**Kick-off: tethered robot for inspecting tank floors**

Our customer is an inspection contractor who takes its equipment from tank to tank. It must report the floor's thickness without draining the tank. We'll build a tethered underwater robot that hovers, settles on the floor and maps it by ultrasound. Volume is six a year.

**Access and handling**
- It passes a 610 mm manway lengthwise.
- It is at most 1,400 mm long and 120 kg dry.
- The tether hauls it out with up to 4.4 kN. The crane's latch pulls with up to 2 kN.

**Work**
- It covers a lane at least 280 mm wide per pass, to within 80 mm of the wall.
- It uses the contractor's array probes: case 56 x 20 x 22 mm, 48 mm active length.
- It crosses lapped floor plates with steps of 8 mm, and lifts over pipes.
- It runs 7 hours on a charge, up to a sixth of that hovering. It recharges overnight without being opened.
- It finds its position without beacons, and sends live pictures of the floor.

**Environment and safety**
- It works under 27.4 m of liquid, sealed to IP68, at 0 to 35 °C.
- The first tanks hold water. Diesel, at about 0.84 kg per litre, should follow with the same vehicle.
- Vapour may lie over the liquid. No power may run through the tether, and every circuit must be dead under less than 4 m of liquid.
- If power or link fails, it settles upright on the floor and waits to be hauled out.

**Service and cost**
- A crew of two must be able to change a damaged thruster on site.
- Unit cost should stay below €180,000 with all instruments, and tooling below €15,000 in total.

Processes and suppliers are open.

## Design

**Everything through one hole**

The manway decides the cross-section, so I start there. Whatever can't stand side by side inside a 610 mm circle goes ahead or astern, where 1,400 mm gives more freedom.

The batteries and instruments make a stack about 290 mm high and 165 mm wide. A round pressure tube for it needs about 350 mm outside. With a thruster on each side, which adds 122 mm, the tube gives 594 mm. Over the corners of thrusters 94 mm high that is about 601 mm, and only with the thrusters at the hole's widest height. It also has no flat face to bolt to. I choose a box hull, 234 mm wide and 780 mm long. It bears pressure less well, but most thrusters, the legs and the rails' hangers bolt straight to its flat faces.

At 27.4 m the pressure is 1,000 x 9.81 x 27.4 = 0.27 MPa. The side wall is 11 mm thick under its milled seats and spans 154 mm from the bilge to the equipment deck. Bending gives 0.27 x 154²/8 x 6/11² = 40 MPa, and the lid's 9 mm roof, over 156 mm, sees 61 MPa. A port's hole may triple the wall's to 120; sand-cast A356-T6 yields at about 165. This counts on the deck as a prop, so the deck is milled to 0.2 mm clearance a side and the walls close onto it at depth. At its side notches the wall spans 134 mm between rib and pad instead.

Cut from solid, the lower hull starts as 812 x 266 x 260 mm, or 152 kg of aluminium, with a pocket 250 mm deep. A permanent mould would break the tooling limit. Sand casting with simple patterns suits six a year. It asks for 1° of draft, rounded corners, and machined seats wherever something is located. The lid closes metal to metal with 32 M6 screws over a 3.53 mm O-ring, squeezed 24% in a groove 2.7 mm deep.

**Moving sideways over the floor**

The probe cases are longer than their active faces, so I set them in two staggered rows, 39 mm from one probe to the next. With the same 9 mm of overlap between lanes, seven would give 273 mm; eight give 312 mm. Their housing is 410 mm long. Laid across under the hull it doesn't fit: housing and multiplexer reach 95 mm above the floor, the keel is at 80 mm, and the circle has no height to spare. Laid across at one end, the probes would reach 160 mm out and the robot's sides 250 mm, which keeps them 90 mm from a wall alongside. So the housing lies lengthwise beside the keel, and the robot scans sideways. It is milled from acetal, with all pockets cut in one set-up so that the probes share one plane.

Driven wheels would be simple, but the robot weighs only about 51 N in water. At a friction of 0.2 they would pull 10 N, and less on sludge. Two crosswise thrusters give about 64 N wherever it stands. I therefore use three passive omniwheels of 100 mm, each with eight barrel rollers. An 8 mm step needs 51 x tan(acos(42/50)) = 33 N, even with all the weight on one wheel.

A free sink sets the legs. I estimate 2.2 kN on a bow wheel and 3.6 kN on the stern wheel, still to be tested. One roller pin may take it all: 3,600 x 40.6/8 over the 50 mm³ of an 8 mm pin is 365 MPa. A 6 mm pin would see 860 MPa. Annealed 316 yields at about 205 MPa, so cold-drawn pins certified above 365 MPa must be specified before release. The beam over both bow forks is 20 x 28 mm of 6061-T6, and the load acts 120 mm outside its dowel: 2,200 x 120/2,517 = 105 MPa at its screw holes, against a yield of about 240.

**Eight thrusters, no shaft seals**

Four thrusters lift, two push lengthwise and two crosswise. The crosswise pair stands 962 mm apart, so it also turns the robot with about 31 N m. A dry motor pod behind each propeller would need a rotating seal and add length. I choose rim drives: motor and magnets surround a 65 mm bore, and the whole thruster is 94 mm long. The bought motor gives 0.68 N m at 3,600 rpm, 256 W at the shaft, for an estimated 32 N. The rotor runs in phenolic laminate bearings flushed by the tank's liquid, and bored 0.3 mm over its size so that the press fit, swelling and cold don't seize it. The price is grit in that gap; its wear must be measured before release.

The ducts are turned from 6061 tube and anodised, and the nozzles are turned from acetal. The propellers are sintered from PA12, since a mould for 48 a year would eat into the tooling money. One strap holds each thruster on its saddle, so the crew changes most of them with two M5 screws and one plug. The lengthwise ones also have cable clips, and at the bow the log's bracket and a side plate come off first.

**Energy, vapour and cables**

Two bought modules hold 2 x 25.2 V x 45 Ah = 2,270 Wh. I estimate 185 W when scanning and 650 W in a hover. Seven hours with a sixth hovering take 1,840 Wh. Charging at 4 A through a capped socket takes 45/4 = 11.3 hours plus the taper.

The hull is filled with nitrogen to 1.6 bar absolute. Two pressure switches that close at 0.45 bar, a purge switch, a leak switch and a thermostat lie in series with both contactors' coils. A lost heartbeat on the tether's fibre cuts the drives, and the robot, slightly heavy, sinks onto its wheels.

Twenty-four ports serve the switches, valves, sockets and a depth sensor. They lie at least 40 mm apart for fingers and a spanner, and size, keys or contacts keep a plug out of any other kind of socket. Inside, the hull's leads end in two plugs on top of the deck, except the fibre and the probes' lead, which unplug at their units. The chassis then lifts out with nothing attached. Outside, clips hold the lengthwise thrusters' leads out of their mouths.

**Level in the water, and out again**

Foam over the lid and low batteries keep the robot upright. A small float under the stern carries the probes and four trim weights, which slide along a rail. A Doppler log needs 200 mm below it, so it hangs at the bow, 227 mm up, and works with a fibre-optic inertial unit. One camera and lamp watch the lane beside the probes; another pair is at the bow.

The tether pulls on a plate held to the lid by four M8 screws. The upper two carry about 3.4 kN each. The plate carries the stern thruster too, so both come off with the lid.

I assemble thrusters, wheels and chassis aside. The chassis goes into the hull, then come seal and lid, legs, rails and probes, the end brackets with their thrusters, the other six thrusters, cables, and last the foam and ropes. For service, the stern ropes come off with their lifting eyes; six screws then free the foam and uncover the lid's screws.

**Check against the brief**

The model still lacks the changes called for below: the contactor in each battery's case, the loop's intrinsically safe signal, the switches' new pressures, the poles, and the room for more foam or a lighter hull.

- Manway: to be tested; met on paper while it hangs from the latch eye. The rigid parts fit a 596 mm circle, so it needs guiding. The 7 mm left all round can crush fingers, so the crew must steer it and hook on the latch with long poles. Two must come with the robot, 2 m long, of wood with brass hooks that don't spark. On the tether alone it hangs about 25° askew and may jam, so the crane's latch must take over below the hole. The bow's cable loops lie within the same circle, up to 293 mm from its middle; 12 mm higher they would reach 305 mm, the edge of the hole. They can still bend outward, so poles and loops are to be tried in a 610 mm ring before release.
- Length: met, 1,265 of 1,400 mm over log collar and wall rollers, with the slack tether folded in.
- Mass: about 105 kg by estimate; to be weighed.
- Depth, IP68 and temperature: the wall and roof are sound on paper; sealing, the bearings at 0 °C, and the electronics' heat at 35 °C, are to be tested.
- Lane: met, 312 mm against 280.
- Wall: met with the stern to the wall and the tether's slack tied in. The first active face ends 65 mm from the rollers' outer edge; 80 is allowed.
- Steps: to be tested. Sideways, 6 mm remain under the wear pads. Lengthwise, the wheels' plates are only 1.5 mm up and would catch, so the robot must hop over.
- Run time: to be tested, with 19% in reserve on paper. If the jets lift only 72 N, hovering takes 4 x 48 x 7 x (51/72)^1.5 + 120 = 920 W and leaves 5%, too little for cold or aged cells; the batteries must then grow.
- Overnight charge: to be tested. After 7 hours' work it takes 11.3 x 1,840/2,270 = 9.2 hours plus the taper, or 10.7 in that worse case.
- Haul and latch: to be tested. The 500 kg swivel eye and the 230 kg latch eye cover the pulls on paper.
- Contractor's probes: their 56 x 20 mm cases fit the 56.4 x 20.4 mm pockets; the contractor must confirm the M3 threads and M14 plug I assume. No power in the tether: met, it holds only fibre and armour.
- Dead under 4 m: strictly missed. Nor is all that the contactors feed shown to be dead: the switches close at 4.6 m of water, but open at a lower pressure. With cables up to 0.3 m above them, they must be ordered to open at 0.42 bar or more, plus about 0.04 for the barometer's swing, and to close above that. The battery's leads and the switch loop stay live inside the sealed hull. Before release, each battery must get a contactor sealed into its own case, which the charger can close too, and the loop an intrinsically safe signal; the buyer must say whether that loop and the cells may stay live.
- Loss of power or link: settling upright is to be tested.
- Hovering and lifting over pipes in water: to be tested. Rails and probes stand in three of the four lifting jets, and a rail's end in the edge of the fourth. That keeps them inside the circle, and leaves an estimated 72 to 90 N against 51 N; if the measured lift falls short, the lifting thrusters must get stronger motors.
- Diesel: missed. About 100 litres displaced lose 16 kg of lift, so the robot is 21 kg heavy and can't hover. It needs some 23 litres more foam, which this layout doesn't have. Before release, room for that foam or a lighter hull must be found; failing that, the buyer must say whether diesel may get its own vehicle.
- Position and pictures: to be tested.
- Thruster change on site: met, given a spare with the right lead and plug; the bow one takes longest.
- Cost and tooling: not costed; quotes must be added up before release. Sand casting, laser-cut plates, sintered propellers and bought instruments are meant to serve both limits.

design.py (build123d, millimetres) builds the pieces and their assembly, and ends with product, the parts list, where each made piece names the folder of its shop programs. Part 1 of 4:

FILE: design.py
"""Hovering tank-floor inspection robot: eight rim-driven thrusters round a purged hull. Bow +x, probes on the -y side."""

import functools
import math
from collections import defaultdict

from build123d import *


SIDES = (-1, 1)

# Threads and holes
PITCH = {3: 0.5, 4: 0.7, 5: 0.8, 6: 1, 8: 1.25, 10: 1.5, 12: 1.75}
TAP_DRILL = {3: 2.5, 4: 3.3, 5: 4.2, 6: 5, 8: 6.8, 10: 8.5, 12: 10.2}
CLEAR = {3: 3.4, 4: 4.5, 5: 5.5, 6: 6.6, 8: 9}
HEAD = {3: 5.5, 4: 7, 5: 8.5, 6: 10, 8: 13}  # ISO 4762
KEY = {3: 2.5, 4: 3, 5: 4, 6: 5, 8: 6}
COUNTERBORE = {4: 8, 5: 9.5, 6: 11}
WASHER_T = 1.6  # ISO 7093 M6
SLIT = 2  # of every pinch clamp
LEAD_IN = 0.5

# Hull
HULL_L, HULL_W, HULL_R = 780, 234, 46  # at the split; the corner's radius runs on round each end
KEEL, SPLIT, ROOF = 80, 340, 448
BILGE_R, SHOULDER_R = 70, 32
DRAFT = 1  # sand casting
FLANGE, FLANGE_T, FLANGE_EDGE = 16, 12, 2
BOLT_LINE = 8  # flange screws, from the wall
BOLT_PITCH, BOLT_END_Y = 70, 30
SEAL_LINE, SEAL_CORD, SEAL_GROOVE = -5, 3.53, (4.8, 2.7)  # face O-ring; groove width and depth
DOWELS = [(280, -HULL_W / 2 - BOLT_LINE), (-210, HULL_W / 2 + BOLT_LINE)]  # the lid seats one way round only
DOWEL_SEAT, DOWEL_SLIP = 4.98, 5.3  # a pin of 5 is pressed into the one, and finds the other
FLOOR_T, WALL_T, PAD_T = 10, 16, 25  # floor, wall and screw pads
RIB_X, RIB_W, PAD_X = (-90, 0, 90), 24, 236
LEDGE, RIM_T = 304, 11.5  # the deck's ledge and the wall above it
SIDE_SEAT, END_SEAT = 112, 385  # y and x of the milled seats
SEAT_PLAY, SEAT_R = 0.5, 5
LID_IN, LID_T, LID_TOP = 2, 9, (750, 220, 38)  # set-in at the flange, wall, and the roof before rounding
LID_PAD_X, LID_PAD_Y, LID_PAD_W, LID_PAD_TOP = 390, 58, 32, 414
LID_PAD_FOOT = SPLIT + FLANGE_T + 6
PORT_D, PORT_PITCH, PORT_SEAT = 16, 1.5, 26  # M16 x 1.5 bulkhead ports
# The ports lie 40 or more apart: a finger has room beside each plug's sleeve, and a spanner swings round each collar
END_PORT_Y, END_PORT_Z = 66, (182, 226, 270)
BOW_PORTS = [(k * END_PORT_Y / 3, END_PORT_Z[0]) for k in (-3, -1, 1)] + [(END_PORT_Y, z) for z in END_PORT_Z]
STERN_PORTS = [(s * 58, 142) for s in SIDES] + [(s * END_PORT_Y, z) for z in END_PORT_Z for s in SIDES]
SIDE_PORT_AT = [(211, 252), (166, 252), (188, 207), (143, 207)]  # aft on the near side, forward on the far side
VALVE_PORTS = [(-x, z) for x, z in SIDE_PORT_AT[2:]]  # on the far side
ARRAY_PORT, ARRAY_D, ARRAY_SEAT = 1, 24, 36  # the far side's second port is M24 x 1.5
LATCH_Z, LATCH_M, LATCH_BOSS, LATCH_SEAT = 214, 10, 8, 28  # the crane's latch holds it here, clear of the stern thruster and near the line of its centre of mass
BOND_AT, BOND_SEAT = (-16, 248), (-44, -6, 9)  # the bonding screw; the ends and half height of its bare seat
LEG_DOWEL, LEG_DOWEL_SEAT, LEG_DOWEL_SLIP = (8, 20), 7.98, 8.05  # they carry the wheels' loads into the end walls
CLIP_AT, CLIP_SEAT = (RIB_X[2], 152), (8, 20)  # on the far side's rib; half the width of its seat, and how far that reaches down
ANODES, ANODE_D, ANODE_T = [(-314, 190), (RIB_X[2], 190)], 40, 12  # on bare seats of the far side

FOAM_X, FOAM_R, FOAM_FLAT, FOAM_TOP = (-234, 242), 190, 60, 500  # two arcs, each beside the flat top
FOAM_SEAM, FOAM_HEM, FOAM_EDGE, CROWN_END = 395, 282, 3, 228  # between its notches the crown ends short of the skirts
FOAM_IN, FOAM_IN_R, FOAM_ROOF, FOAM_RELIEF, FOAM_STEP = 117, 36, ROOF + 2, 135, 362  # room for the lid as cast and its flange
WINDOW_X, NOTCH_X, WINDOW_Y, WINDOW_R, WINDOW_LINTEL, ROPE_WAY = (-148, -48), 152, (127, 205), 22, 425, 160
FOAM_SCREWS = [(x, y) for x in (-190, -22, 146) for y in (-30, 30)]
FOAM_DOWELS, FOAM_DOWEL = [(-205, 150), (35, 150)], (8, 30)
SLEEVE_D, SLEEVE_HEAD, SLEEVE_L, SLEEVE_LIP, SLEEVE_SEAT = 11, 16.6, 35, 3, ROOF - 2

# Trim: a float under the stern carries the probes and four weights, which clamp on the rails
KEEL_FLOAT_X, KEEL_FLOAT_W, KEEL_FLOAT_T, KEEL_FLOAT_R = (-380, -150), 194, 50, 20
KEEL_SCREWS, KEEL_SEAT, KEEL_BOSS = [(x, 0) for x in (-310, -210)], KEEL + 2, (12, 9, 12)  # the boss's radii and height
WEIGHT, WEIGHT_BOLT, WEIGHT_X = (68, 20, 30), 23, (-224, -192, -160, -128)  # width, height from the rail's axis, and length of each half

# Thruster; its axis is z, its saddle lies at +y, its lead leaves at +x
DUCT_D, DUCT_L, BORE, LIP = 112, 72, 65, 11
LIP_R, BELL_R, SPANNER_HOLE, SPANNER_PCD = 6, 10, 4, 92
NOZZLE_M, NOZZLE_PITCH, NOZZLE_THREAD, RELIEF = 106, 1.5, 9, 3
SPIGOT = NOZZLE_THREAD + RELIEF - 0.2
STATOR_D, STATOR_BORE, STACK, WINDING_L, SHOULDER_D, SLOTS = 104, 87, 25, 42, 101, 24
MAGNET_D, MAGNET_T, ROTOR_D, POLES = 85, 2, 73, 16  # under the magnets, the rest of the ring is their back iron
ROTOR_BORE, ROTOR_L, ROTOR_COLLAR, ROTOR_KEY, BOND_LINE = 69, 65, (84, 2.5), (8, 3), 0.03
RIM_BEARING_D, RIM_SEAT, RIM_PLAY, RIM_FLOAT, RIM_PRESS = 86, 9, 0.3, 0.2, 0.1  # the play outlasts the press, swelling and 0 C
RIM_BEARING_L = DUCT_L / 2 - SPIGOT + RIM_SEAT - STACK / 2 - ROTOR_COLLAR[1] - RIM_FLOAT
FLUTES, FLUTE_D, FLUTE_AT, THRUST_GROOVE = 6, 5, 36, (8, 1.5)  # the groove's ball and depth
RIM_PIN, RIM_PIN_AT, RIM_PIN_OUT = (3, 8), 39.8, 3  # keeps the bearing from turning
LOCK_SCREW, LOCK_Z = (3, 3), DUCT_L / 2 - 6  # set screws on the nozzles' threads, on the saddle's side
BLADES, BLADE_ROWS = 5, [(33.5, 32, 4, 19), (21, 23, 3.2, 28), (9, 10, 2.2, 50)]  # radius, chord, thickness, angle: 70 pitch
GLAND_Z, GLAND_SEAT, GLAND_L, LEAD_D = -18, 55.2, 18, 6
TAIL_D, TAIL_AT, TAIL_POCKET = 1.5, 47, 12  # the winding's three tails, and the width of their pocket
STRAP_W, STRAP_T, STRAP_BEND, STRAP_GAP, STRAP_SEAT_D = 14, 1.5, 2, 1, DUCT_D - 1
SADDLE_L, SADDLE_W, SADDLE_FACE, REACH = 148, 24, 44, 66  # REACH: from the axis to the saddle's base
SADDLE_BOLT, SADDLE_SINK, STRAP_BOLT = 42, 7, 67
SADDLE_SCREWS = [(s * SADDLE_BOLT, 0) for s in SIDES]
STERN_SADDLE_W, STERN_SADDLE_SCREWS = 40, [(-x, z) for x in (SADDLE_BOLT, 56) for z in (-11, 11)]  # all above the hull's joint
HEAVE_X, HEAVE_Z, SURGE_Z, BOW_SWAY_Z, STERN_SWAY_Z = 314, 269, 193, 286, 328
THRUSTER_Y = SIDE_SEAT + REACH

# Omniwheel; its axle is z
WHEEL_R, ROLLER_D, ROLLER_L = 50, 28, 40
PIN_D, PIN_L, PIN_BED = 8, 50, 48.5  # ISO 2338, and the straight length of its bed; one pin bears a wheel's whole landing
ROLLER_AT = WHEEL_R - ROLLER_D / 2
PLATE_T, PLATE_R, PLATE_SINK, ROLLER_PLAY = 10, 48.5, 3, 0.3
HUB_D, HUB_L, HUB_FLANGE, HUB_FLANGE_T, HUB_PCD = 20, 58, 40, 10, 31
ROW = HUB_FLANGE_T / 2 + PLATE_T
AXLE_D, BUSH_D, FORK_GAP, CHEEK_T = 10, 12, 61, 10
AXLE_L, AXLE_PLAY, AXLE_THREAD = FORK_GAP + 2 * CHEEK_T - 0.1, 0.12, (6, 12)  # soaked, the acetal bushes close by 0.02
BRIDGE_Z, BRIDGE_T, FORK_OUT, FORK_IN, FORK_SCREWS, BRIDGE_BOLT = 104, 18, 28, 40, (-18, 30), 12
BRIDGE_MID = BRIDGE_Z + BRIDGE_T / 2
WHEEL_X, WHEEL_Y = 398, 180
STERN_WHEEL = (-434, (FORK_OUT - FORK_IN) / 2)  # its fork stands on the centre line
STRUT_T, STRUT_W, STRUT_SCREWS, STRUT_NECK = 10, 26, [(305, 186), (333, 186)], (360, 379, 150)  # the neck's edges and shoulder
BRIDGE_IN, BRIDGE_TOP = WHEEL_Y - SIDE_SEAT - STRUT_T, BRIDGE_Z + BRIDGE_T
BEAM_T, BEAM_TOP, BEAM_END_T, BEAM_Y = 20, 150, 15, (124, 150, 204)  # across the bow, on both forks: where it tapers, and its end
BEAM_MID, BEAM_SINK, BEAM_FORK_Y = (BRIDGE_TOP + BEAM_TOP) / 2, 10, (162, 194)
BEAM_SCREWS, BEAM_DOWELS = [(y, BEAM_MID) for y in (-44, -14, 14, 44)], [(s * 60, BEAM_MID) for s in SIDES]
WHEEL_BRACKET_W, WHEEL_BRACKET_Z, WHEEL_BRACKET_T = FORK_OUT + FORK_IN, (131, 148, 178), (40, 15)  # its foot's lower edge, step and top; thickness below and above the step
WHEEL_BRACKET_SCREWS, WHEEL_BRACKET_DOWELS = ([(s * 24, 139) for s in SIDES], [(s * 9, 165) for s in SIDES]), [(s * 25, 165) for s in SIDES]

# Rails and hangers
RAIL_D, RAIL_WALL, RAIL_Y, RAIL_Z, RAIL_PLAY = 25, 2.5, 160, 88, 0.2
RAIL_PLUG = RAIL_D - 2 * RAIL_WALL - 0.15, 8  # bonded in, so that no tube carries liquid out of the tank
BOW_RAIL, RAIL_BEND_R, RAIL_BEND, RAIL_TAIL = 128, 58, 60, 10
PROBE_RAIL_X, FAR_RAIL_X = (-532, -55), (-290, -55)
HANGER_X, HANGER_T, HANGER_LEG, HANGER_TOP, HANGER_SCREW_Z = (-250, -90, 250), 20, 16, 190, (150, 178)
SHELF_Z, EYE_Y, RAIL_PINCH, RAIL_LUG, JAW = 124, 154, 20, 28, 16  # the eye turns clear of the hanger's screws
HANGER_FOOT, HANGER_CLIP = 20, (121, 164)
CLIP_W, CLIP_T, CLIP_REACH = 12, 1.6, 13  # P-clips hold the leads to the hull's sides, out of the thrusters' way
CLIP_R = LEAD_D / 2 + CLIP_T

# Probe carrier
PROBES, PROBE_STEP, PROBE_ROW, PROBE_FIRST = 8, 39, 12, -484  # 48 active each: a swath of 312
PROBE_CASE, PROBE_R, PROBE_PLAY, PROBE_BOLT = (56, 20, 22), 4, 0.2, 20
HOUSING_X, HOUSING_Y, HOUSING_W, HOUSING_Z = (-530, -120), -141, 76, (18, 62)
PROBE_WEB, PROBE_RECESS, GALLERY_X, GALLERY_W = 6, 2, (-524, -171), 46
VENT_D, VENT_AT, LID_VENT_D, LID_VENT_Y = 9, 31, 6, -156  # gas rises past both ends of each probe, and out through the lid
PROBE_STUB, PROBE_PLUG, PROBE_HOLE, INLET_D = (14, 1, 8), (18, 17), 20, 24  # M14 x 1; the plugs pass web and lid
HOUSING_BOLT, HOUSING_SINK, PROBE_LID_T = 31, 5, 3
PROBE_TOP = HOUSING_Z[1] + PROBE_LID_T
PROBE_YOKE_X, PROBE_CLAMP_X, PROBE_YOKE_T = (-520, -393), -166, 16
TIE_Y, TIE_Z, TIE_D, TIE_THREAD = -92, 91, 12, (5, 11)
SPLITTER, SPLITTER_AT, SPLITTER_INLET, SPLITTER_BOLT = (100, 42, 30), (-457, -124), (-465, -129), 40
TRUNK_D, TRUNK_AT = 9, (-128, 84)
GUARD_X, GUARD_Z, GUARD_T, GUARD_SCREWS = (-380, -62), (20, 64), 6, [(-365, 32), (-305, 52), (-200, 52), (-135, 32)]
WEAR_PAD, WEAR_PAD_X, WEAR_PAD_Z, WEAR_PAD_BOLT, WEAR_PAD_SINK = (32, 38, 10), (-255, -100), 33, (8, 8), 5

# Stern
YOKE_T, YOKE_W, YOKE_Z, YOKE_BOLT_Z, POST_W, TETHER_EYE_Z = 20, 232, (359, 396), (368, 404), 34, 432
KEY_WAY, KEY_GROOVE = 11.5, 10  # key and flange screws pass through the yoke
TETHER_EYE_M, TETHER_EYE_L, TETHER_RING = 12, 18, (54, 11, 30)  # a swivel eye: outside, wire, and height of the ring's middle
YOKE_BACK = -LID_PAD_X - YOKE_T
ARM_Y, ARM_Z, ARM_W, ARM_H, ARM_L, ARM_BOLT, ARM_FORK = 104, 378, 20, 26, 141, 7, (-21, -9, 12, 21)
WALL_ROLLER_D, WALL_ROLLER_L, WALL_ROLLER_EDGE, SHOULDER_SCREW_D = 44, 20.4, 5, 8
LADDER_X, LADDER_Z, LADDER_T = (-484, -277), (165, 223), 8
LADDER_SCREWS = [(x, z) for x in (-288, -340) for z in (178, 210)]
PROBE_CAMERA, PROBE_LIGHT, PROBE_LIGHT_TILT = (-403, 212), (-461, 207), 20
CAN_ARM_L, CAN_ARM_T, CAN_ARM_W, CAN_ARM_FOOT, CAN_ARM_BOLT = 106, 20, 14, (30, 20), 9  # both stand outboard of the probe carrier, over the lane that it scans next
CAN_D, CAN_CLAMP_T, CAN_WALL, CAN_STAND, CAN_FOOT, CAN_BOLT, CAN_PINCH, CAN_JAW = 40, 30, 7, 32, 13, (35, 8), 30, 14
CAN_BACK, CAN_FRONT = 22, 32

# Bow
HANDLE_Z, HANDLE_REACH, HANDLE_T, HANDLE_FOOT = 400, 52, 20, 13
BOW_SPACER, BOW_SPACER_Z, BOW_SCREWS = (23, 70), (216, 322), [(y, z) for y in (-24, 24) for z in (240, 290)]
BOW_PLATE_T, BOW_W, BOW_CHEEK_T, BOW_Z = 12, 70, 8, (210, 372)
BOW_BACK = END_SEAT + BOW_SPACER[0]
BOW_FRONT, BOW_NOSE = 566, 574
BOW_SWAY_X = BOW_BACK + BOW_PLATE_T + REACH
BACK_SCREW_Z, FRONT_SCREW_Z = (222, 270, 350), (224, 290)
LOG_X, LOG_D, LOG_TOP, LOG_L, LOG_BOLT, LOG_PLUG = 635, 100, 345, 118, 22.5, -33
LOG_ROOF_T, ROOF_BOLT, LOG_SEAMS = 8, 20, (-10, -82)
COLLAR_D, COLLAR_T, COLLAR_Z, COLLAR_BOLT, COLLAR_PINCH = 114, 18, 243, 14, 62
SOUND_AT, ECHO_AT = (601, 320), (530, 398)
CAN_Y = BOW_W / 2 + BOW_CHEEK_T + CAN_STAND
CAMERA_D, CAMERA_L, CAMERA_AT, CAMERA_PLUG, BOW_LIGHT_AT = 76, 92, (-40, 68), 68, (36, 50)
CAMERA_BRACKET_T, CAMERA_BRACKET_Y, CAMERA_BRACKET_TOP, CAMERA_SCREWS = 16, (-62, 50), 148, [(y, BEAM_MID) for y in (-29, 0, 29)]
CAMERA_PINCH, CAMERA_CAPS, CAMERA_CAP_ANGLE = 50, (52, 82), 50

# Chassis
DECK_PLAY = 0.2  # a side; at depth the walls close on the deck's edges, and it props them
DECK, DECK_T, DECK_LEAD_IN = (750, HULL_W - 2 * (RIM_T + DECK_PLAY), 36), 6, 1
DECK_SCREWS = [(x, s * (HULL_W - RIM_T - PAD_T) / 2) for x in (-300, RIB_X[0], RIB_X[2], 300) for s in SIDES]
DECK_TOP = LEDGE + DECK_T
DECK_SLOTS, DECK_SLOT, DECK_SLOT_R, GROMMET = (-212, 0, 212), (38, 150), 12, (1, 2.5)  # for cables; wall and lip of their edge strips
DECK_NOTCH, DECK_NOTCH_R, DECK_NOTCH_X = (22, 122), 8, 166  # open to the walls: the deck goes down past the hull's leads
DECK_KEY, DECK_KEY_DEPTH = (RIB_X[1], DECK_SCREWS[1][1]), 10  # a dowel in the ledge: the chassis seats one way round only
HOIST_EYES = [(x, y) for x in (-260, 260) for y in (-93, 93)]
TRAY_X, TRAY_Z = (-350, 282), 114
RODS, ROD_D, ROD_THREAD, DECK_COUNTERSINK = [(x, y) for x in (-338, 270) for y in (-56, 56)], 12, (6, 15), 13.5
TRAY_W, TRAY_H, TRAY_T, TRAY_BEND = 154, 28, 3, 3  # it passes the side ports' leads by 10, and the array's by 6
TRAY_TOP = TRAY_Z + TRAY_T
BATTERY, BATTERY_X, BATTERY_BOLT, BATTERY_STUD = (250, 146, 106), (-195, 65), (100, 50), (-104, 30)
TRIM = 10  # how far the batteries slide each way in their slots
LEAK_SWITCH, LEAK_SWITCH_AT = (16, 24, 19), (-336, 30)
BOARD, BOARD_T, BOARD_R, BOARD_BOLT, BOARD_HOLE, STANDOFF = (80, 60), 1.6, 3, (36, 26), 3.2, 6
INTERLOCK_WING = 16  # the interlock board is this much wider on one side, for the master trip
STANDOFF_AF, STANDOFF_STUD, STANDOFF_THREAD = 5.5, 6, 4.5
BOARD_FACE = LEDGE - STANDOFF - BOARD_T
DRIVE_BOARDS = [(x, y) for x in (-150, -64, 64, 150) for y in (-36, 36)]
INTERLOCK_BOARD, SENSOR_BOARD = (-300, 0), (300, 0)
DRIVE_SOCKETS = {"supply": (-33, -10), "bus": (-33, 10), "motor": (33, 0)}
INTERLOCK_SOCKETS = {"supply": (33, -15), "precharge": (33, -2), "master": (33, 14), "drive": (22, 24), "computer": (1, 24), "leak": (-22, 24),
                     "switch a": (-34, -12), "switch b": (-34, 0), "Purge switch": (-34, 12), "charge": (-23, -22), "off": (26, 37)}
SENSOR_SOCKETS = {"supply": (-33, -12), "data": (-33, 8), **{k: (-17 + 16 * (k // 2), 16 if k % 2 else -16) for k in range(8)}}
GAP_PAD, GAP_PAD_X, PLUG_SEAT = (24, 44), 12, 5
UNIT_BASE, UNIT_EAR = 4, 6
INERTIAL_HOLE, INERTIAL_SLOT = 5.04, 7  # the inertial unit is located by a hole on one dowel, and aimed by a slot on the other
UNITS = {  # centre on the deck; length, width, height
    "Computer": ((-292, 0), (116, 164, 58)), "Array instrument": ((-106, 31), (166, 124, 76)), "Network switch": ((-137, -56), (104, 48, 34)),
    "Fuse block": ((78, 44), (104, 72, 36)), "Converter": ((78, -54), (104, 64, 28)), "Contactor": ((162, 50), (42, 60, 62)),
    "Master contactor": ((162, -12), (42, 60, 62)), "Main fuse": ((162, -73), (40, 58, 30)), "Inertial unit": ((292, 0), (116, 164, 100)),
    "Harness block": ((-53, -68), (58, 70, 30))}
CONTACTORS = {"Master contactor": "master", "Contactor": "drive"}  # their sockets on the interlock board
UNIT_STUD, LOOM_PLUG, LOOM_NOSE, LOOM_PITCH, LOOM_SCREW_SEAT = 11, (26, 44, 20), (22, 40, 8), 28, 9

# Connectors and rigging
SOCKET_COLLAR, SOCKET_TAIL, STUB, PLUG_L, ELBOW, ELBOW_L = 8, 10, 12, 38, 28, 28
ELBOW_RING, ELBOW_FLUTES = (15, 20), 12  # the ring nut that locks an elbow
INSERTS = {  # no plug fits a socket of another kind: the second key's angle, then rings of contacts as count, diameter and radius
    "motor": (150, [(3, 1.6, 2.4)]), "sensor": (110, [(4, 1, 2.4)]), "charge": (70, [(3, 1.6, 2.4)]), "fibre": (210, [(1, 2.5, 0)]),
    "array": (150, [(16, 1.8, 6.6), (6, 1, 3)])}
BOND_LUG = 12, 0.8, 20, 5  # ring, thickness, reach and barrel
BRIDLE_X, SHACKLE_Z, FLOAT_Z, FLOAT_D = 252, 1150, 1270, 70
RIGGING_WIRE, SHACKLE_D, SHACKLE_LEG, SHACKLE_EYE, LINK = 6, 8, 12.5, 9, (50, 22)
SHACKLE_BOW, SHACKLE_H, SHACKLE_WAIST = 18, 22, 8  # the bow's middle line, its centre below the bolt, and the bend into its eyes
SHACKLE_GRIP, SHACKLE_NUT, SHACKLE_BOLT_L, SPLIT_PIN = 2 * SHACKLE_LEG + SHACKLE_EYE, (13, 6.8), 47, (1.6, 42.6)  # the split pin's size and place on the bolt
EYE_PITCH, EYE_LEAN, EYE_BAR = 17, 7, 8.5  # degrees from one rope eye to the next in the bow, and between their splices; the eyes' bore
LINK_Z = SHACKLE_Z - (RIGGING_WIRE + SHACKLE_D) / 2 - 0.05
ROPE_D, ROPE_COVER, ROPE_BEND, ROPE_BIGHT, SPLICE = 4, 6, 160, 12, (16, 45)  # the splice's ends, from the middle of its eye
CORD_D, CORD_KNOT, FLOAT_HOLE, FLOAT_MOUTH, EYE_M, EYE_TOP = 3, 14, 3.1, 13, 8, 32.1
EYE_TURN, BIGHT_DROOP = {HANGER_X[1]: 0, HANGER_X[2]: 30}, 40
LEG_L = {HANGER_X[1]: 1085, HANGER_X[2]: 1110}  # pulled taut, the legs meet over the centre of mass, and it hangs level
BRIDLE = {  # hanger, side, place in the shackle's bow, the bight in which its slack hangs, and how it lies above that
    "Near stern leg": (HANGER_X[1], -1, -1.5, [], [(-90, -154, 350), (-88, -151, 466), (18, -130, 546), (116, -95, 643), (195, -58, 761), (236, -36, 881)]),
    "Far stern leg": (HANGER_X[1], 1, -0.5, [], [(-90, 154, 350), (-98, 162, 488), (-47, 174, 586), (66, 137, 728), (160, 81, 885)]),
    "Near bow leg": (HANGER_X[2], -1, 0.5, [(276, -199, 112), (285, -214, 132), (250, -152, 200)], [(250, -144, 330), (256, -118, 500), (256, -80, 696)]),
    "Far bow leg": (HANGER_X[2], 1, 1.5, [(276, 199, 112), (285, 214, 132), (250, 152, 200)], [(254, 144, 350), (268, 102, 610), (270, 57, 829)])}

X, Y, Z = Vector(1, 0, 0), Vector(0, 1, 0), Vector(0, 0, 1)
UP, DOWN = (Align.CENTER, Align.CENTER, Align.MIN), (Align.CENTER, Align.CENTER, Align.MAX)


# ---------------------------------------------------------------- modelling helpers
def frame(origin, z=Z, x=None):
    return Location(Plane(origin, x_dir=x, z_dir=z))


def on(normal, *points):
    """Hole positions on a face that looks along normal."""
    return Locations(*[frame(p, normal) for p in points])


def sink(d, depth):
    Cylinder(d / 2, depth, align=DOWN, mode=Mode.SUBTRACT)


def tap(m, depth):
    """A blind thread with its deeper core hole."""
    sink(m, depth)
    sink(TAP_DRILL[m], depth + 2.5 * PITCH[m])


def pinch(m, at, way, head, foot):
    """A clamp's screw hole across the slit at `at`: clear in the jaw under the head, tapped in the other."""
    with on(way, Vector(at) + way * head):
        sink(CLEAR[m], head)
        sink(m, head + foot)


def polar(r, angle):
    return r * math.cos(math.radians(angle)), r * math.sin(math.radians(angle))


def corners(dx, dy):
    return [(i * dx, j * dy) for i in SIDES for j in SIDES]


def span(xs, ys, r=0, mode=Mode.ADD):
    """A rectangle between two x and two y."""
    with Locations((sum(xs) / 2, sum(ys) / 2)):
        size = abs(xs[1] - xs[0]), abs(ys[1] - ys[0])
        RectangleRounded(*size, r, mode=mode) if r else Rectangle(*size, mode=mode)


def outline(*points):
    """A polygon, whichever way round its corners are given."""
    area = sum(a[0] * b[1] - a[1] * b[0] for a, b in zip(points, points[1:] + points[:1]))
    Polygon(*(points if area > 0 else points[::-1]), align=None)


def kinks(sketch, hollow):
    """The sharp corners of a sketch's outline: the hollow ones, or the others."""
    face, found = sketch.sketch_local.face(), []
    for v in face.outer_wire().vertices():
        inside = sum(face.is_inside(Vector(v) + Vector(*polar(0.2, a + 2))) for a in range(0, 360, 10))
        if inside > 19 if hollow else inside < 17:
            found.append(v)
    return found


def blend(sketch, inner, outer):
    """Rounds an outline's hollow corners for the cutter, and its outer ones for the hand."""
    for hollow, radius in ((True, inner), (False, outer)):
        if radius and (found := kinks(sketch, hollow)):
            fillet(found, radius)


def section(*points):
    """Half of a turned section, from (diameter, z) corners."""
    with BuildSketch(Plane.XZ) as half:
        outline(*[(d / 2, z) for d, z in points])
    return half.sketch


def rims(part, d):
    return [e for e in part.edges().filter_by(GeomType.CIRCLE) if abs(2 * e.radius - d) < 1e-3 and e.length > 2.5 * d]


def ring_line(out):
    """Length, width and corner radius of the hull's outline at the split, moved outward by `out`."""
    return HULL_L + 2 * out, HULL_W + 2 * out, HULL_R + out


def side_plane(side, y):
    """A sketch plane whose x and y are the robot's x and z."""
    return Plane.XZ.offset(-side * y)


# ---------------------------------------------------------------- hull
def flange_screws():
    x, y, r = HULL_L / 2 - HULL_R, HULL_W / 2 - HULL_R, HULL_R + BOLT_LINE
    quarter = [(BOLT_PITCH * (k + 0.5), y + r) for k in range(5)] + [(x + r, BOLT_END_Y)]
    quarter += [(x + polar(r, a)[0], y + polar(r, a)[1]) for a in (22.5, 67.5)]
    return [p for a, b in quarter for p in corners(a, b)]


def side_port_spots(side):
    return [(side * x, z) for x, z in SIDE_PORT_AT] + VALVE_PORTS * (side > 0)


def side_ports(side):
    return [frame((x, side * SIDE_SEAT, z), side * Y, -Z) for x, z in side_port_spots(side)]


def end_ports(end):
    return [frame((end * END_SEAT, y, z), end * X, -Z) for y, z in (BOW_PORTS if end > 0 else STERN_PORTS)]


def strut_outline():
    """Braces a bow fork fore and aft; its neck passes behind the wheel beam."""
    ((x0, z0), (x1, _)), (aft, fore, shoulder) = STRUT_SCREWS, STRUT_NECK
    with BuildSketch() as strut:
        with Locations(((x0 + x1) / 2, z0)):
            SlotOverall(x1 - x0 + 20, 20)
        outline((x1 - STRUT_W / 2 - 4, z0), (x1 - 4, z0), (x1 - 4, z0 + 10), (x1 + 8, z0 + 10), (fore, shoulder), (fore, BRIDGE_TOP - 0.5),
                (WHEEL_X + 24, BRIDGE_TOP - 0.5), (WHEEL_X + 24, BRIDGE_Z), (aft, BRIDGE_Z), (aft, BRIDGE_TOP + 10))
        blend(strut, 6, 6)
    return strut.sketch


def side_seats(side):
    """The shallow pockets that locate what is bolted to a side wall."""
    wide, long = SADDLE_W / 2 + SEAT_PLAY, SADDLE_L / 2 + SEAT_R + SEAT_PLAY
    strut = offset(strut_outline(), SEAT_PLAY)
    with BuildSketch() as seats:
        for x in (-HEAVE_X, HEAVE_X):
            span((x - long, x + long), (HEAVE_Z - wide, HEAVE_Z + wide), SEAT_R)
        span((-wide, wide), (SURGE_Z - long, SURGE_Z + long), SEAT_R)
        for x in HANGER_X:
            span((x - HANGER_T / 2 - SEAT_PLAY, x + HANGER_T / 2 + SEAT_PLAY), (RAIL_Z - 2, HANGER_TOP + SEAT_R + SEAT_PLAY), SEAT_R)
        add(strut)
        if side < 0:
            span((-END_SEAT, LADDER_X[1] + SEAT_PLAY), (LADDER_Z[0] - SEAT_PLAY, LADDER_Z[1] + SEAT_PLAY), SEAT_R)
        else:
            with Locations(*ANODES):
                Circle(ANODE_D / 2 + SEAT_PLAY)
            with Locations(SIDE_PORT_AT[ARRAY_PORT]):
                Circle(ARRAY_SEAT / 2)
            span((CLIP_AT[0] - CLIP_SEAT[0], CLIP_AT[0] + CLIP_SEAT[0]), (CLIP_AT[1] - CLIP_SEAT[1], CLIP_AT[1] + CLIP_SEAT[0]), SEAT_R)
        with Locations(*side_port_spots(side)):
            Circle(PORT_SEAT / 2)
    return side_plane(side, SIDE_SEAT) * seats.sketch


def end_seats(end):
    with BuildSketch(Plane.YZ.offset(end * END_SEAT)) as seats:
        with Locations(*(BOW_PORTS if end > 0 else STERN_PORTS)):
            Circle(PORT_SEAT / 2)
        if end > 0:
            span((-BOW_SPACER[1] / 2 - SEAT_PLAY, BOW_SPACER[1] / 2 + SEAT_PLAY), (BOW_SPACER_Z[0] - SEAT_PLAY, BOW_SPACER_Z[1] + SEAT_PLAY), SEAT_R)
            span((-100, 100), (RAIL_Z, BEAM_TOP + SEAT_PLAY), SEAT_R)
        else:
            half = WHEEL_BRACKET_W / 2 + SEAT_R + SEAT_PLAY
            span((-half, half), (RAIL_Z, WHEEL_BRACKET_Z[2] + SEAT_PLAY), SEAT_R)
            span(BOND_SEAT[:2], (BOND_AT[1] - BOND_SEAT[2], BOND_AT[1] + BOND_SEAT[2]), SEAT_R)
            with Locations((0, LATCH_Z)):
                Circle(LATCH_SEAT / 2)
    return seats.sketch


def side_taps(side):
    saddles = [(i * HEAVE_X + j * SADDLE_BOLT, HEAVE_Z) for i, j in corners(1, 1)] + [(0, SURGE_Z + j * SADDLE_BOLT) for j in SIDES]
    holes = saddles + [(x, z) for x in HANGER_X for z in HANGER_SCREW_Z] + STRUT_SCREWS + (LADDER_SCREWS if side < 0 else ANODES + [CLIP_AT])
    return [(x, side * SIDE_SEAT, z) for x, z in holes]


def end_taps(end):
    holes = BOW_SCREWS + BEAM_SCREWS if end > 0 else [*WHEEL_BRACKET_SCREWS[0], *WHEEL_BRACKET_SCREWS[1], BOND_AT]
    return [(end * END_SEAT, y, z) for y, z in holes]


def end_dowels(end):
    return [frame((end * END_SEAT, y, z), end * X) for y, z in (BEAM_DOWELS if end > 0 else WHEEL_BRACKET_DOWELS)]


def round_tub(tub, bilge, corner):
    """Rounds a box along its two bilges, then round each end."""
    fillet(tub.edges().group_by(Axis.Z)[0].filter_by(Axis.X), bilge)
    ends = tub.faces().sort_by(Axis.X)
    fillet([e for end in (ends[0], ends[-1]) for e in end.edges().sort_by(Axis.Z)[:-1]], corner)


def hull_outside(stock=0):
    """The lower hull's outer body, with machining stock on its flange."""
    with BuildPart() as body:
        for z in (SPLIT, KEEL):
            with BuildSketch(Plane.XY.offset(z)):
                Rectangle(*ring_line(-(SPLIT - z) * math.tan(math.radians(DRAFT)))[:2])
        loft()
        round_tub(body, BILGE_R, HULL_R)
        for z in (SPLIT + stock, SPLIT - FLANGE_T):
            with BuildSketch(Plane.XY.offset(z)):
                RectangleRounded(*ring_line(FLANGE - (SPLIT - z) * math.tan(math.radians(DRAFT))))
        loft()
        fillet(body.faces().filter_by(Plane.XY).group_by(Axis.Z)[1][0].inner_wires()[0].edges(), 3)
        fillet(body.faces().filter_by(Plane.XY).group_by(Axis.Z)[1][0].outer_wire().edges(), FLANGE_EDGE)
    return body.part


def hull_room(above=0):
    """The room inside the lower hull, with its ribs and screw pads."""
    floor = KEEL + FLOOR_T
    bays = [-PAD_X, *[x + i * RIB_W / 2 for x in RIB_X for i in SIDES], PAD_X]
    with BuildPart() as room:
        with BuildSketch(Plane.XY.offset(floor)):
            Rectangle(*ring_line(-WALL_T)[:2])
        extrude(amount=SPLIT + above - floor)
        round_tub(room, BILGE_R - FLOOR_T, HULL_R - WALL_T)
        with BuildSketch(Plane.XY.offset(floor - 1)) as plan:
            RectangleRounded(*ring_line(-PAD_T))
            for xs in zip(bays[::2], bays[1::2]):
                span(xs, (WALL_T - HULL_W / 2, HULL_W / 2 - WALL_T))
            blend(plan, 3, 4.5)
        extrude(amount=SPLIT + above, mode=Mode.INTERSECT)
        with on(X, (PAD_T - HULL_L / 2, 0, LATCH_Z)):
            Cone(1.5 * LATCH_M, LATCH_M, LATCH_BOSS, align=UP, mode=Mode.SUBTRACT)
        with Locations(*[(*p, floor) for p in KEEL_SCREWS]):
            Cone(*KEEL_BOSS, align=UP, mode=Mode.SUBTRACT)
        fillet(rims(room, 3 * LATCH_M) + rims(room, 2 * KEEL_BOSS[0]), 3)
    return room.part


def hull_rim():
    with BuildSketch(Plane.XY.offset(LEDGE)) as rim:
        RectangleRounded(*ring_line(-RIM_T))
    return rim.sketch


def make_lower_hull():
    outside, room, rim = hull_outside(), hull_room(), hull_rim()
    seats = [(side_seats(s), s * Y) for s in SIDES] + [(end_seats(e), e * X) for e in SIDES]
    with BuildPart() as hull:
        add(outside)
        add(room, mode=Mode.SUBTRACT)
        extrude(rim, SPLIT - LEDGE, mode=Mode.SUBTRACT)
        with BuildSketch(Plane.XY.offset(SPLIT)):  # O-ring groove
            RectangleRounded(*ring_line(SEAL_LINE + SEAL_GROOVE[0] / 2))
            RectangleRounded(*ring_line(SEAL_LINE - SEAL_GROOVE[0] / 2), mode=Mode.SUBTRACT)
        extrude(amount=-SEAL_GROOVE[1], mode=Mode.SUBTRACT)
        with on(Z, *[(*p, SPLIT) for p in flange_screws()]):
            sink(6, FLANGE_T)
        with on(Z, *[(*p, SPLIT) for p in DOWELS]):
            sink(DOWEL_SEAT, FLANGE_T)
        with on(Z, *[(*p, LEDGE) for p in DECK_SCREWS]):
            tap(5, 12)
        with on(Z, (*DECK_KEY, LEDGE)):
            sink(DOWEL_SEAT, DECK_KEY_DEPTH + 2)
        for sketch, way in seats:
            extrude(sketch, 10, dir=way, mode=Mode.SUBTRACT)
        for s in SIDES:
            with on(s * Y, *side_taps(s)):
                tap(6, 11.5)
            with on(s * X, *end_taps(s)):
                tap(6, 11.5)
            with Locations(*end_dowels(s)):
                sink(LEG_DOWEL_SEAT, LEG_DOWEL[1] / 2 + 2)
            with Locations(*side_ports(s), *end_ports(s)):
                sink(PORT_D, PAD_T - 3)
        with Locations(side_ports(1)[ARRAY_PORT]):
            sink(ARRAY_D, WALL_T)
        with on(-X, (-END_SEAT, 0, LATCH_Z)):
            tap(LATCH_M, 2 * LATCH_M)
        with on(-Z, *[(*p, KEEL) for p in KEEL_SCREWS]):
            sink(SLEEVE_D + 1, KEEL_SEAT - KEEL)
        with on(-Z, *[(*p, KEEL_SEAT) for p in KEEL_SCREWS]):
            tap(6, 11.5)
    return hull.part


def lid_shell(wall, below=0):
    """The lid's dome, or the room under it."""
    foot, top = ring_line(-LID_IN - wall), [v - k * wall for v, k in zip(LID_TOP, (2, 2, 1))]
    with BuildPart() as dome:
        with BuildSketch(Plane.XY.offset(SPLIT + FLANGE_T)):
            RectangleRounded(*foot)
        with BuildSketch(Plane.XY.offset(ROOF - wall)):
            RectangleRounded(*top)
        loft()
        fillet(dome.edges().group_by(Axis.Z)[-1], SHOULDER_R - wall)
        if below:
            with BuildSketch(Plane.XY.offset(SPLIT + FLANGE_T)):
                RectangleRounded(*foot)
            extrude(amount=-below)
    return dome.part


def lid_outside(stock=0):
    dome = lid_shell(0)
    with BuildPart() as body:
        add(dome)
        with BuildSketch(Plane.XY.offset(SPLIT + FLANGE_T)):  # pads for the handle and the stern yoke
            with Locations(*corners(LID_PAD_X + 2.5 - 15, LID_PAD_Y)):
                RectangleRounded(30, LID_PAD_W, 5)
        extrude(amount=LID_PAD_TOP - SPLIT - FLANGE_T, taper=DRAFT)
        fillet([e for e in body.edges(Select.NEW) if e.center().Z > SPLIT + FLANGE_T + 1], 3)
        for z in (SPLIT - stock, SPLIT + FLANGE_T + 1):
            with BuildSketch(Plane.XY.offset(z)):
                RectangleRounded(*ring_line(FLANGE - (z - SPLIT) * math.tan(math.radians(DRAFT))))
        loft()
        fillet(body.faces().filter_by(Plane.XY).group_by(Axis.Z)[1][0].edges(), FLANGE_EDGE)
    return body.part


def lid_room(below=0):
    """The room under the lid, with bosses behind the blind threads."""
    shell = lid_shell(LID_T, FLANGE_T + below)
    with BuildPart() as room:
        add(shell)
        with Locations(*[(*p, ROOF) for p in FOAM_SCREWS]):
            Cone(8, 11, 22, align=DOWN, mode=Mode.SUBTRACT)
        fillet(room.edges(Select.NEW), 3)
        with BuildSketch(Plane.XY.offset(ROOF)):
            with Locations(*corners(LID_PAD_X - 5, LID_PAD_Y)):
                RectangleRounded(46, 22, 6)
        extrude(amount=SPLIT - ROOF - below, mode=Mode.SUBTRACT)
    return room.part


def lid_seats(end):
    with BuildSketch(Plane.YZ.offset(end * LID_PAD_X)) as seats:
        span((-LID_PAD_Y - LID_PAD_W, LID_PAD_Y + LID_PAD_W), (LID_PAD_FOOT, LID_PAD_TOP + 10), SEAT_R + 2)
    return seats.sketch


def make_hull_lid():
    outside, room, seats = lid_outside(), lid_room(), [lid_seats(e) for e in SIDES]
    with BuildPart() as lid:
        add(outside)
        add(room, mode=Mode.SUBTRACT)
        with on(Z, *[(*p, SPLIT + FLANGE_T + 1) for p in flange_screws()]):
            sink(COUNTERBORE[6], 1)
            sink(CLEAR[6], FLANGE_T + 1)
        with on(Z, *[(*p, SPLIT + FLANGE_T + 1) for p in DOWELS]):
            sink(DOWEL_SLIP, FLANGE_T + 1)
        with on(Z, *[(*p, ROOF) for p in FOAM_SCREWS]):
            sink(SLEEVE_D + 1, ROOF - SLEEVE_SEAT)
        with on(Z, *[(*p, SLEEVE_SEAT) for p in FOAM_SCREWS]):
            tap(6, 11.5)
        for end, sketch, rows in zip(SIDES, seats, (YOKE_BOLT_Z, [HANDLE_Z])):
            extrude(sketch, 5, dir=end * X, mode=Mode.SUBTRACT)
            with on(end * X, *[(end * LID_PAD_X, s * LID_PAD_Y, z) for s in SIDES for z in rows]):
                tap(8, 18)
    return lid.part


def make_hull_seal():
    with BuildSketch() as line:
        RectangleRounded(*ring_line(SEAL_LINE))
    path = line.sketch.face().outer_wire()
    with BuildPart() as seal:
        with BuildSketch(Plane(path @ 0, z_dir=path % 0)):
            Circle(SEAL_CORD / 2)
        sweep(path=path)
    return seal.part


# ---------------------------------------------------------------- foam
def foam_windows(inner=WINDOW_Y[0]):
    with BuildSketch(Plane.XY.offset(FOAM_SEAM)) as windows:
        for s in SIDES:
            for xs in (WINDOW_X, (NOTCH_X, FOAM_X[1] + 2 * WINDOW_R)):
                span(xs, (s * inner, s * WINDOW_Y[1]), WINDOW_R)
    return windows.sketch


def crown_nose():
    with BuildSketch(Plane.XY.offset(FOAM_SEAM)) as nose:
        span((CROWN_END, FOAM_X[1] + 2 * WINDOW_R), (-ROPE_WAY, ROPE_WAY))
    return nose.sketch


def foam_arch():
    with Locations((0, FOAM_TOP - FOAM_R)):
        SlotCenterToCenter(2 * FOAM_FLAT, 2 * FOAM_R)


def foam_rims(foam):
    """The edges of a block's arched outside, but for its bonded seam."""
    arch = [f for f in foam.faces() if abs((f.radius or 0) - FOAM_R) < 0.01 or f.center().Z > FOAM_TOP - 0.01]
    edges = [e for f in arch for e in f.edges()]
    return [e for e in edges if edges.count(e) == 1 and abs(e.center().Z - FOAM_SEAM) > 0.01]


def make_foam_crown():
    windows, sills = foam_windows() + crown_nose(), foam_windows(FOAM_IN - FOAM_IN_R)
    with BuildPart() as crown:
        with BuildSketch(Plane.YZ.offset(FOAM_X[0])):
            foam_arch()
            span((-2 * FOAM_R, 2 * FOAM_R), (FOAM_SEAM, FOAM_TOP + 1), mode=Mode.INTERSECT)
            span((-FOAM_IN, FOAM_IN), (SPLIT, FOAM_ROOF), FOAM_IN_R, mode=Mode.SUBTRACT)
        extrude(amount=FOAM_X[1] - FOAM_X[0])
        extrude(windows, FOAM_TOP - FOAM_SEAM, mode=Mode.SUBTRACT)
        extrude(sills, WINDOW_LINTEL - FOAM_SEAM, mode=Mode.SUBTRACT)
        fillet(foam_rims(crown), FOAM_EDGE)
        with on(Z, *[(*p, FOAM_TOP) for p in FOAM_SCREWS]):
            sink(SLEEVE_HEAD + 0.4, FOAM_TOP - SLEEVE_SEAT - SLEEVE_L + SLEEVE_LIP)
            sink(SLEEVE_D + 0.2, FOAM_TOP - FOAM_ROOF)
        with on(-Z, *[(x, s * y, FOAM_SEAM) for x, y in FOAM_DOWELS for s in SIDES]):
            sink(FOAM_DOWEL[0] + 0.1, FOAM_DOWEL[1] / 2 + 1)
    return crown.part


def make_far_skirt():
    with BuildPart() as skirt:
        with BuildSketch(Plane.YZ.offset(FOAM_X[0])):
            foam_arch()
            span((FOAM_IN, 2 * FOAM_R), (FOAM_HEM, FOAM_SEAM), mode=Mode.INTERSECT)
            span((0, FOAM_RELIEF), (0, FOAM_STEP), mode=Mode.SUBTRACT)
        extrude(amount=FOAM_X[1] - FOAM_X[0])
        fillet(foam_rims(skirt), FOAM_EDGE)
        with BuildSketch(Plane.XY.offset(FOAM_HEM)):  # ways for the bridle
            for xs in (WINDOW_X, (NOTCH_X, FOAM_X[1])):
                span(xs, (0, ROPE_WAY))
        extrude(amount=FOAM_SEAM - FOAM_HEM, mode=Mode.SUBTRACT)
        with on(Z, *[(*p, FOAM_SEAM) for p in FOAM_DOWELS]):
            sink(FOAM_DOWEL[0] + 0.1, FOAM_DOWEL[1] / 2)
    return skirt.part


def make_near_skirt():
    far = make_far_skirt()
    with BuildPart() as skirt:
        add(far)
        mirror(about=Plane.XZ, mode=Mode.REPLACE)
    return skirt.part


def make_foam_sleeve():
    with BuildPart() as sleeve:
        Cylinder(SLEEVE_D / 2, SLEEVE_L, align=UP)
        chamfer(sleeve.edges().sort_by(Axis.Z)[0], LEAD_IN)
        with Locations((0, 0, SLEEVE_L)):
            Cylinder(SLEEVE_HEAD / 2, SLEEVE_LIP, align=DOWN)
            sink(CLEAR[6], SLEEVE_L)
    return sleeve.part


# ---------------------------------------------------------------- trim
def make_keel_float():
    """Its top lies against the keel; z = 0 is its underside."""
    with BuildPart() as block:
        with BuildSketch():
            span(KEEL_FLOAT_X, (-KEEL_FLOAT_W / 2, KEEL_FLOAT_W / 2), KEEL_FLOAT_R)
        extrude(amount=KEEL_FLOAT_T)
        fillet(block.edges().group_by(Axis.Z)[0], FOAM_EDGE)
        with on(-Z, *[(*p, 0) for p in KEEL_SCREWS]):
            sink(SLEEVE_HEAD + 0.4, KEEL_FLOAT_T + KEEL_SEAT - KEEL - SLEEVE_L + SLEEVE_LIP)
            sink(SLEEVE_D + 0.2, KEEL_FLOAT_T)
    return block.part

def weight_half(hole):
    """Half of a split weight; origin on the rail's axis."""
    width, height, length = WEIGHT
    with BuildPart() as half:
        with BuildSketch():
            span((-width / 2, width / 2), (SLIT / 2, height), 2)
            Circle((RAIL_D + RAIL_PLAY) / 2, mode=Mode.SUBTRACT)
        extrude(amount=length / 2, both=True)
        with on(Y, *[(s * WEIGHT_BOLT, height, 0) for s in SIDES]):
            sink(hole, height)
    return half.part


def make_trim_weight():
    return weight_half(6)


def make_trim_cap():
    return weight_half(CLEAR[6])


# ---------------------------------------------------------------- thruster
def make_duct():
    end = DUCT_L / 2
    with BuildPart() as duct:
        Cylinder(DUCT_D / 2, DUCT_L)
        Cylinder(SHOULDER_D / 2, DUCT_L, mode=Mode.SUBTRACT)
        with on(Z, (0, 0, end)):
            sink(STATOR_D, end + STACK / 2)
        with Locations(frame((0, 0, end)), frame((0, 0, -end), -Z)):
            sink(NOZZLE_M, NOZZLE_THREAD)
            with Locations((0, 0, -NOZZLE_THREAD)):
                sink(NOZZLE_M + 0.6, RELIEF)
        chamfer([e for e in rims(duct, NOZZLE_M) + rims(duct, DUCT_D) if abs(e.center().Z) > end - 1], LEAD_IN)
        chamfer(max(rims(duct, STATOR_D), key=lambda e: e.center().Z), LEAD_IN)
        half = STRAP_W / 2 + 0.25  # the strap's groove
        revolve(section((STRAP_SEAT_D, -half), (DUCT_D + 1, -half), (DUCT_D + 1, half), (STRAP_SEAT_D, half)), mode=Mode.SUBTRACT)
        with on(X, (DUCT_D / 2, 0, GLAND_Z)):
            sink(16, DUCT_D / 2 - GLAND_SEAT)
            sink(10, 8)
        with on(Y, *[(0, DUCT_D / 2, s * LOCK_Z) for s in SIDES]):
            sink(LOCK_SCREW[0], 5)
    return duct.part


def make_nozzle():
    with BuildPart() as nozzle:
        Cylinder(DUCT_D / 2, LIP, align=UP)
        Cylinder(NOZZLE_M / 2 - 1.2, RELIEF, align=DOWN)
        with Locations((0, 0, -RELIEF)):
            Cylinder(NOZZLE_M / 2, SPIGOT - RELIEF, align=DOWN)
        Cylinder(BORE / 2, 2 * (LIP + SPIGOT), mode=Mode.SUBTRACT)
        with on(-Z, (0, 0, -SPIGOT)):
            sink(RIM_BEARING_D, RIM_SEAT)
        for d, radius in ((DUCT_D, LIP_R), (BORE, BELL_R)):
            fillet(max(rims(nozzle, d), key=lambda e: e.center().Z), radius)
        for d, size in ((NOZZLE_M, 1), (RIM_BEARING_D, LEAD_IN)):
            chamfer(min(rims(nozzle, d), key=lambda e: e.center().Z), size)
        with on(Z, *[(0, s * SPANNER_PCD / 2, LIP) for s in SIDES]):
            sink(SPANNER_HOLE, 4)
        with on(-Z, (RIM_PIN_AT, 0, RIM_SEAT - SPIGOT)):
            sink(RIM_PIN[0] - 0.1, RIM_PIN[1] - RIM_PIN_OUT)
    return nozzle.part


def make_rim_bearing():
    """Journal and six thrust pads, 0.03 MPa at full thrust; the propeller's pressure flushes liquid and grit through its flutes and grooves."""
    ball, deep = THRUST_GROOVE
    with BuildPart() as bearing:
        Cylinder((RIM_BEARING_D + RIM_PRESS) / 2, RIM_BEARING_L, align=DOWN)
        chamfer(bearing.edges().sort_by(Axis.Z)[-1], LEAD_IN)
        sink(ROTOR_D + RIM_PLAY, RIM_BEARING_L)
        chamfer(min(rims(bearing, ROTOR_D + RIM_PLAY), key=lambda e: e.center().Z), LEAD_IN)
        with PolarLocations(FLUTE_AT, FLUTES, 180 / FLUTES):
            sink(FLUTE_D, RIM_BEARING_L)
            with on(X, (0, 0, deep - ball / 2 - RIM_BEARING_L)):
                Cylinder(ball / 2, RIM_BEARING_D / 4, mode=Mode.SUBTRACT)
        with on(Z, (RIM_PIN_AT, 0, 0)):
            sink(RIM_PIN[0] + 0.2, RIM_PIN_OUT + 1)
    return bearing.part


def make_thrust_ring():
    """The rotor's second collar; the thrust presses it against the magnet ring."""
    with BuildPart() as ring:
        Cylinder(ROTOR_COLLAR[0] / 2, ROTOR_COLLAR[1], align=UP)
        Cylinder(ROTOR_D / 2 + BOND_LINE, ROTOR_COLLAR[1], align=UP, mode=Mode.SUBTRACT)
    return ring.part


def make_rotor_sleeve():
    with BuildPart() as sleeve:
        Cylinder(ROTOR_D / 2, ROTOR_L)
        chamfer(sleeve.edges().filter_by(GeomType.CIRCLE), LEAD_IN)
        with Locations((0, 0, -STACK / 2)):
            Cylinder(ROTOR_COLLAR[0] / 2, ROTOR_COLLAR[1], align=DOWN)
        Cylinder(ROTOR_BORE / 2, ROTOR_L, mode=Mode.SUBTRACT)
        with Locations((0, 0, ROTOR_L / 2)):  # two notches drive the propeller
            Box(ROTOR_D + 2, *ROTOR_KEY, align=DOWN, mode=Mode.SUBTRACT)
    return sleeve.part


def make_propeller():
    with BuildPart() as blade:
        for radius, chord, thick, angle in BLADE_ROWS:
            with BuildSketch(Plane.YZ.offset(radius)):
                Ellipse(chord / 2, thick / 2, rotation=angle)
        loft()
        Cylinder(ROTOR_BORE / 2 - 1, ROTOR_L, mode=Mode.INTERSECT)
    with BuildPart() as propeller:
        Cylinder(ROTOR_BORE / 2 - 0.15, ROTOR_L - 1)
        with Locations((0, 0, ROTOR_L / 2 - ROTOR_KEY[1])):
            Box(ROTOR_D - 2, ROTOR_KEY[0] - 0.4, ROTOR_KEY[1] - 0.5, align=UP)
        Cylinder(BORE / 2, ROTOR_L, mode=Mode.SUBTRACT)
        with PolarLocations(0, BLADES):
            add(blade.part)
    return propeller.part


def make_stator_stack():
    with BuildPart() as stack:
        with BuildSketch():
            Circle(STATOR_D / 2 - 0.05)
            Circle(STATOR_BORE / 2, mode=Mode.SUBTRACT)
            with PolarLocations(STATOR_BORE / 2, SLOTS):
                Rectangle(3, 2, mode=Mode.SUBTRACT)
        extrude(amount=STACK / 2, both=True)
    return stack.part


def make_stator_windings():
    with BuildPart() as windings:
        with Locations(frame((0, 0, STACK / 2)), frame((0, 0, -STACK / 2), -Z)):
            Cylinder(SHOULDER_D / 2 - 1, (WINDING_L - STACK) / 2, align=UP)
        Cylinder(STATOR_BORE / 2 + 0.5, WINDING_L, mode=Mode.SUBTRACT)
        ends = windings.edges().filter_by(GeomType.CIRCLE).group_by(Axis.Z)
        chamfer(ends[0] + ends[-1], 1.5)
        with BuildSketch(Plane.XY.offset(-WINDING_L / 2)):  # the tails leave lengthwise, and go into the duct ahead of the stator
            span((TAIL_AT - TAIL_D, STATOR_D / 2), (-TAIL_POCKET / 2, TAIL_POCKET / 2))
        extrude(amount=(WINDING_L - STACK) / 2 - 0.5, mode=Mode.SUBTRACT)
    return windings.part


def make_magnet_ring():
    with BuildPart() as ring:
        with BuildSketch():
            Circle(MAGNET_D / 2)
            Circle(ROTOR_D / 2 + BOND_LINE, mode=Mode.SUBTRACT)
            with PolarLocations(MAGNET_D / 2, POLES):
                Rectangle(2 * MAGNET_T, 2, mode=Mode.SUBTRACT)
        extrude(amount=STACK / 2, both=True)
    return ring.part


def make_gland():
    with BuildPart() as gland:
        Cylinder(5, 4.5, align=DOWN)
        with BuildSketch():
            RegularPolygon(6.5, 6, major_radius=False)
        extrude(amount=5)
        with Locations((0, 0, 5)):
            Cone(6, 4.5, GLAND_L - 5, align=UP)
        Cylinder(LEAD_D / 2 + 0.05, 2 * GLAND_L, mode=Mode.SUBTRACT)
    return gland.part


def duct_saddle(width, screws):
    with BuildPart() as saddle:
        with BuildSketch():
            span((-SADDLE_L / 2, SADDLE_L / 2), (SADDLE_FACE, REACH), 2)
            Circle(DUCT_D / 2, mode=Mode.SUBTRACT)
        extrude(amount=width / 2, both=True)
        with on(-Y, *[(x, SADDLE_FACE, z) for x, z in screws]):
            sink(COUNTERBORE[6], SADDLE_SINK)
            sink(CLEAR[6], REACH - SADDLE_FACE)
        with on(-Y, *[(s * STRAP_BOLT, SADDLE_FACE, 0) for s in SIDES]):
            tap(5, 15)
    return saddle.part


def make_saddle():
    return duct_saddle(SADDLE_W, SADDLE_SCREWS)


def make_stern_saddle():
    return duct_saddle(STERN_SADDLE_W, STERN_SADDLE_SCREWS)


def make_strap():
    inner, outer, ear = STRAP_SEAT_D / 2, STRAP_SEAT_D / 2 + STRAP_T, SADDLE_FACE - STRAP_GAP
    with BuildPart() as strap:
        with BuildSketch() as band:
            Circle(outer)
            span((-outer, outer), (0, outer), mode=Mode.SUBTRACT)
            span((-outer, outer), (0, ear))
            span((-SADDLE_L / 2, SADDLE_L / 2), (ear - STRAP_T, ear))
            Circle(inner, mode=Mode.SUBTRACT)
            span((-inner, inner), (0, ear), mode=Mode.SUBTRACT)
            for x, y, radius in ((outer, ear - STRAP_T, STRAP_BEND), (inner, ear, STRAP_BEND + STRAP_T)):
                fillet([v for v in band.vertices() if abs(abs(v.X) - x) + abs(v.Y - y) < 0.01], radius)
        extrude(amount=STRAP_W / 2, both=True)
        with on(Y, *[(s * STRAP_BOLT, ear, 0) for s in SIDES]):
            sink(CLEAR[5], STRAP_T)
    return strap.part


# ---------------------------------------------------------------- wheels
def hub_holes(count):
    return [polar(HUB_PCD / 2, 45 + 360 * k / count) for k in range(count)]


def make_wheel_plate():
    """Half of a row: z = 0 is the face in which the four pins lie."""
    half = ROLLER_L / 2 + ROLLER_PLAY
    with BuildSketch() as notch:
        with Locations((0, 2 * ROLLER_AT)):
            Circle(WHEEL_R + 1)
        span((-half, half), (0, 2 * WHEEL_R), mode=Mode.INTERSECT)
    with BuildPart() as plate:
        with BuildSketch() as star:
            Circle(PLATE_R)
            with PolarLocations(0, 4):
                add(notch.sketch, mode=Mode.SUBTRACT)
            blend(star, 2.2, 1)
            Circle(HUB_D / 2 + 0.05, mode=Mode.SUBTRACT)
        extrude(amount=-PLATE_T)
        with PolarLocations(ROLLER_AT, 4):
            Cylinder(PIN_D / 2, PIN_BED, rotation=(90, 0, 0), mode=Mode.SUBTRACT)
            with Locations(*[frame((0, s * PIN_BED / 2, 0), Y, Z) for s in SIDES]):
                Sphere(PIN_D / 2, mode=Mode.SUBTRACT)
        with on(-Z, *[(*p, -PLATE_T) for p in hub_holes(4)]):
            sink(COUNTERBORE[4], PLATE_SINK)
            sink(CLEAR[4], PLATE_T)
    return plate.part


def make_wheel_roller():
    with BuildPart() as roller:
        with BuildSketch(Plane.XZ):  # the barrel follows the wheel's circle
            with Locations((-ROLLER_AT, 0)):
                Circle(WHEEL_R)
            span((PIN_D / 2 + 0.1, WHEEL_R), (-ROLLER_L / 2, ROLLER_L / 2), mode=Mode.INTERSECT)
        revolve()
    return roller.part


def make_wheel_hub():
    with BuildPart() as hub:
        Cylinder(HUB_D / 2, HUB_L)
        Cylinder(BUSH_D / 2, HUB_L, mode=Mode.SUBTRACT)
        chamfer(hub.edges().filter_by(GeomType.CIRCLE), LEAD_IN)
        revolve(section((HUB_D, -HUB_FLANGE_T / 2), (HUB_FLANGE, -HUB_FLANGE_T / 2), (HUB_FLANGE, HUB_FLANGE_T / 2), (HUB_D, HUB_FLANGE_T / 2)))
        with on(Z, *[(*p, HUB_FLANGE_T / 2) for p in hub_holes(8)]):
            sink(4, HUB_FLANGE_T)
    return hub.part


def tapped_rod(d, length, m, depth):
    with BuildPart() as rod:
        Cylinder(d / 2, length, align=UP)
        chamfer(rod.edges().filter_by(GeomType.CIRCLE), LEAD_IN)
        with Locations(frame((0, 0, length)), frame((0, 0, 0), -Z)):
            tap(m, depth)
    return rod.part


def make_wheel_axle():
    return tapped_rod(AXLE_D - AXLE_PLAY, AXLE_L, *AXLE_THREAD)


def make_fork_cheek():
    """Origin on the axle; +x points to the hull."""
    top, rail = BRIDGE_TOP - WHEEL_R, RAIL_Z - WHEEL_R
    with BuildPart() as cheek:
        with BuildSketch() as plate:
            outline((-FORK_OUT, top), (-FORK_OUT, rail), (-11, -15), (11, -15), (FORK_IN, rail - 10), (FORK_IN, top))
            blend(plate, 0, 8)
            Circle(AXLE_D / 2, mode=Mode.SUBTRACT)
            with Locations((WHEEL_Y - RAIL_Y, rail)):
                Circle(RAIL_D / 2 + 0.25, mode=Mode.SUBTRACT)
            with Locations(*[(x, BRIDGE_MID - WHEEL_R) for x in FORK_SCREWS]):
                Circle(CLEAR[5] / 2, mode=Mode.SUBTRACT)
        extrude(amount=CHEEK_T)
    return cheek.part
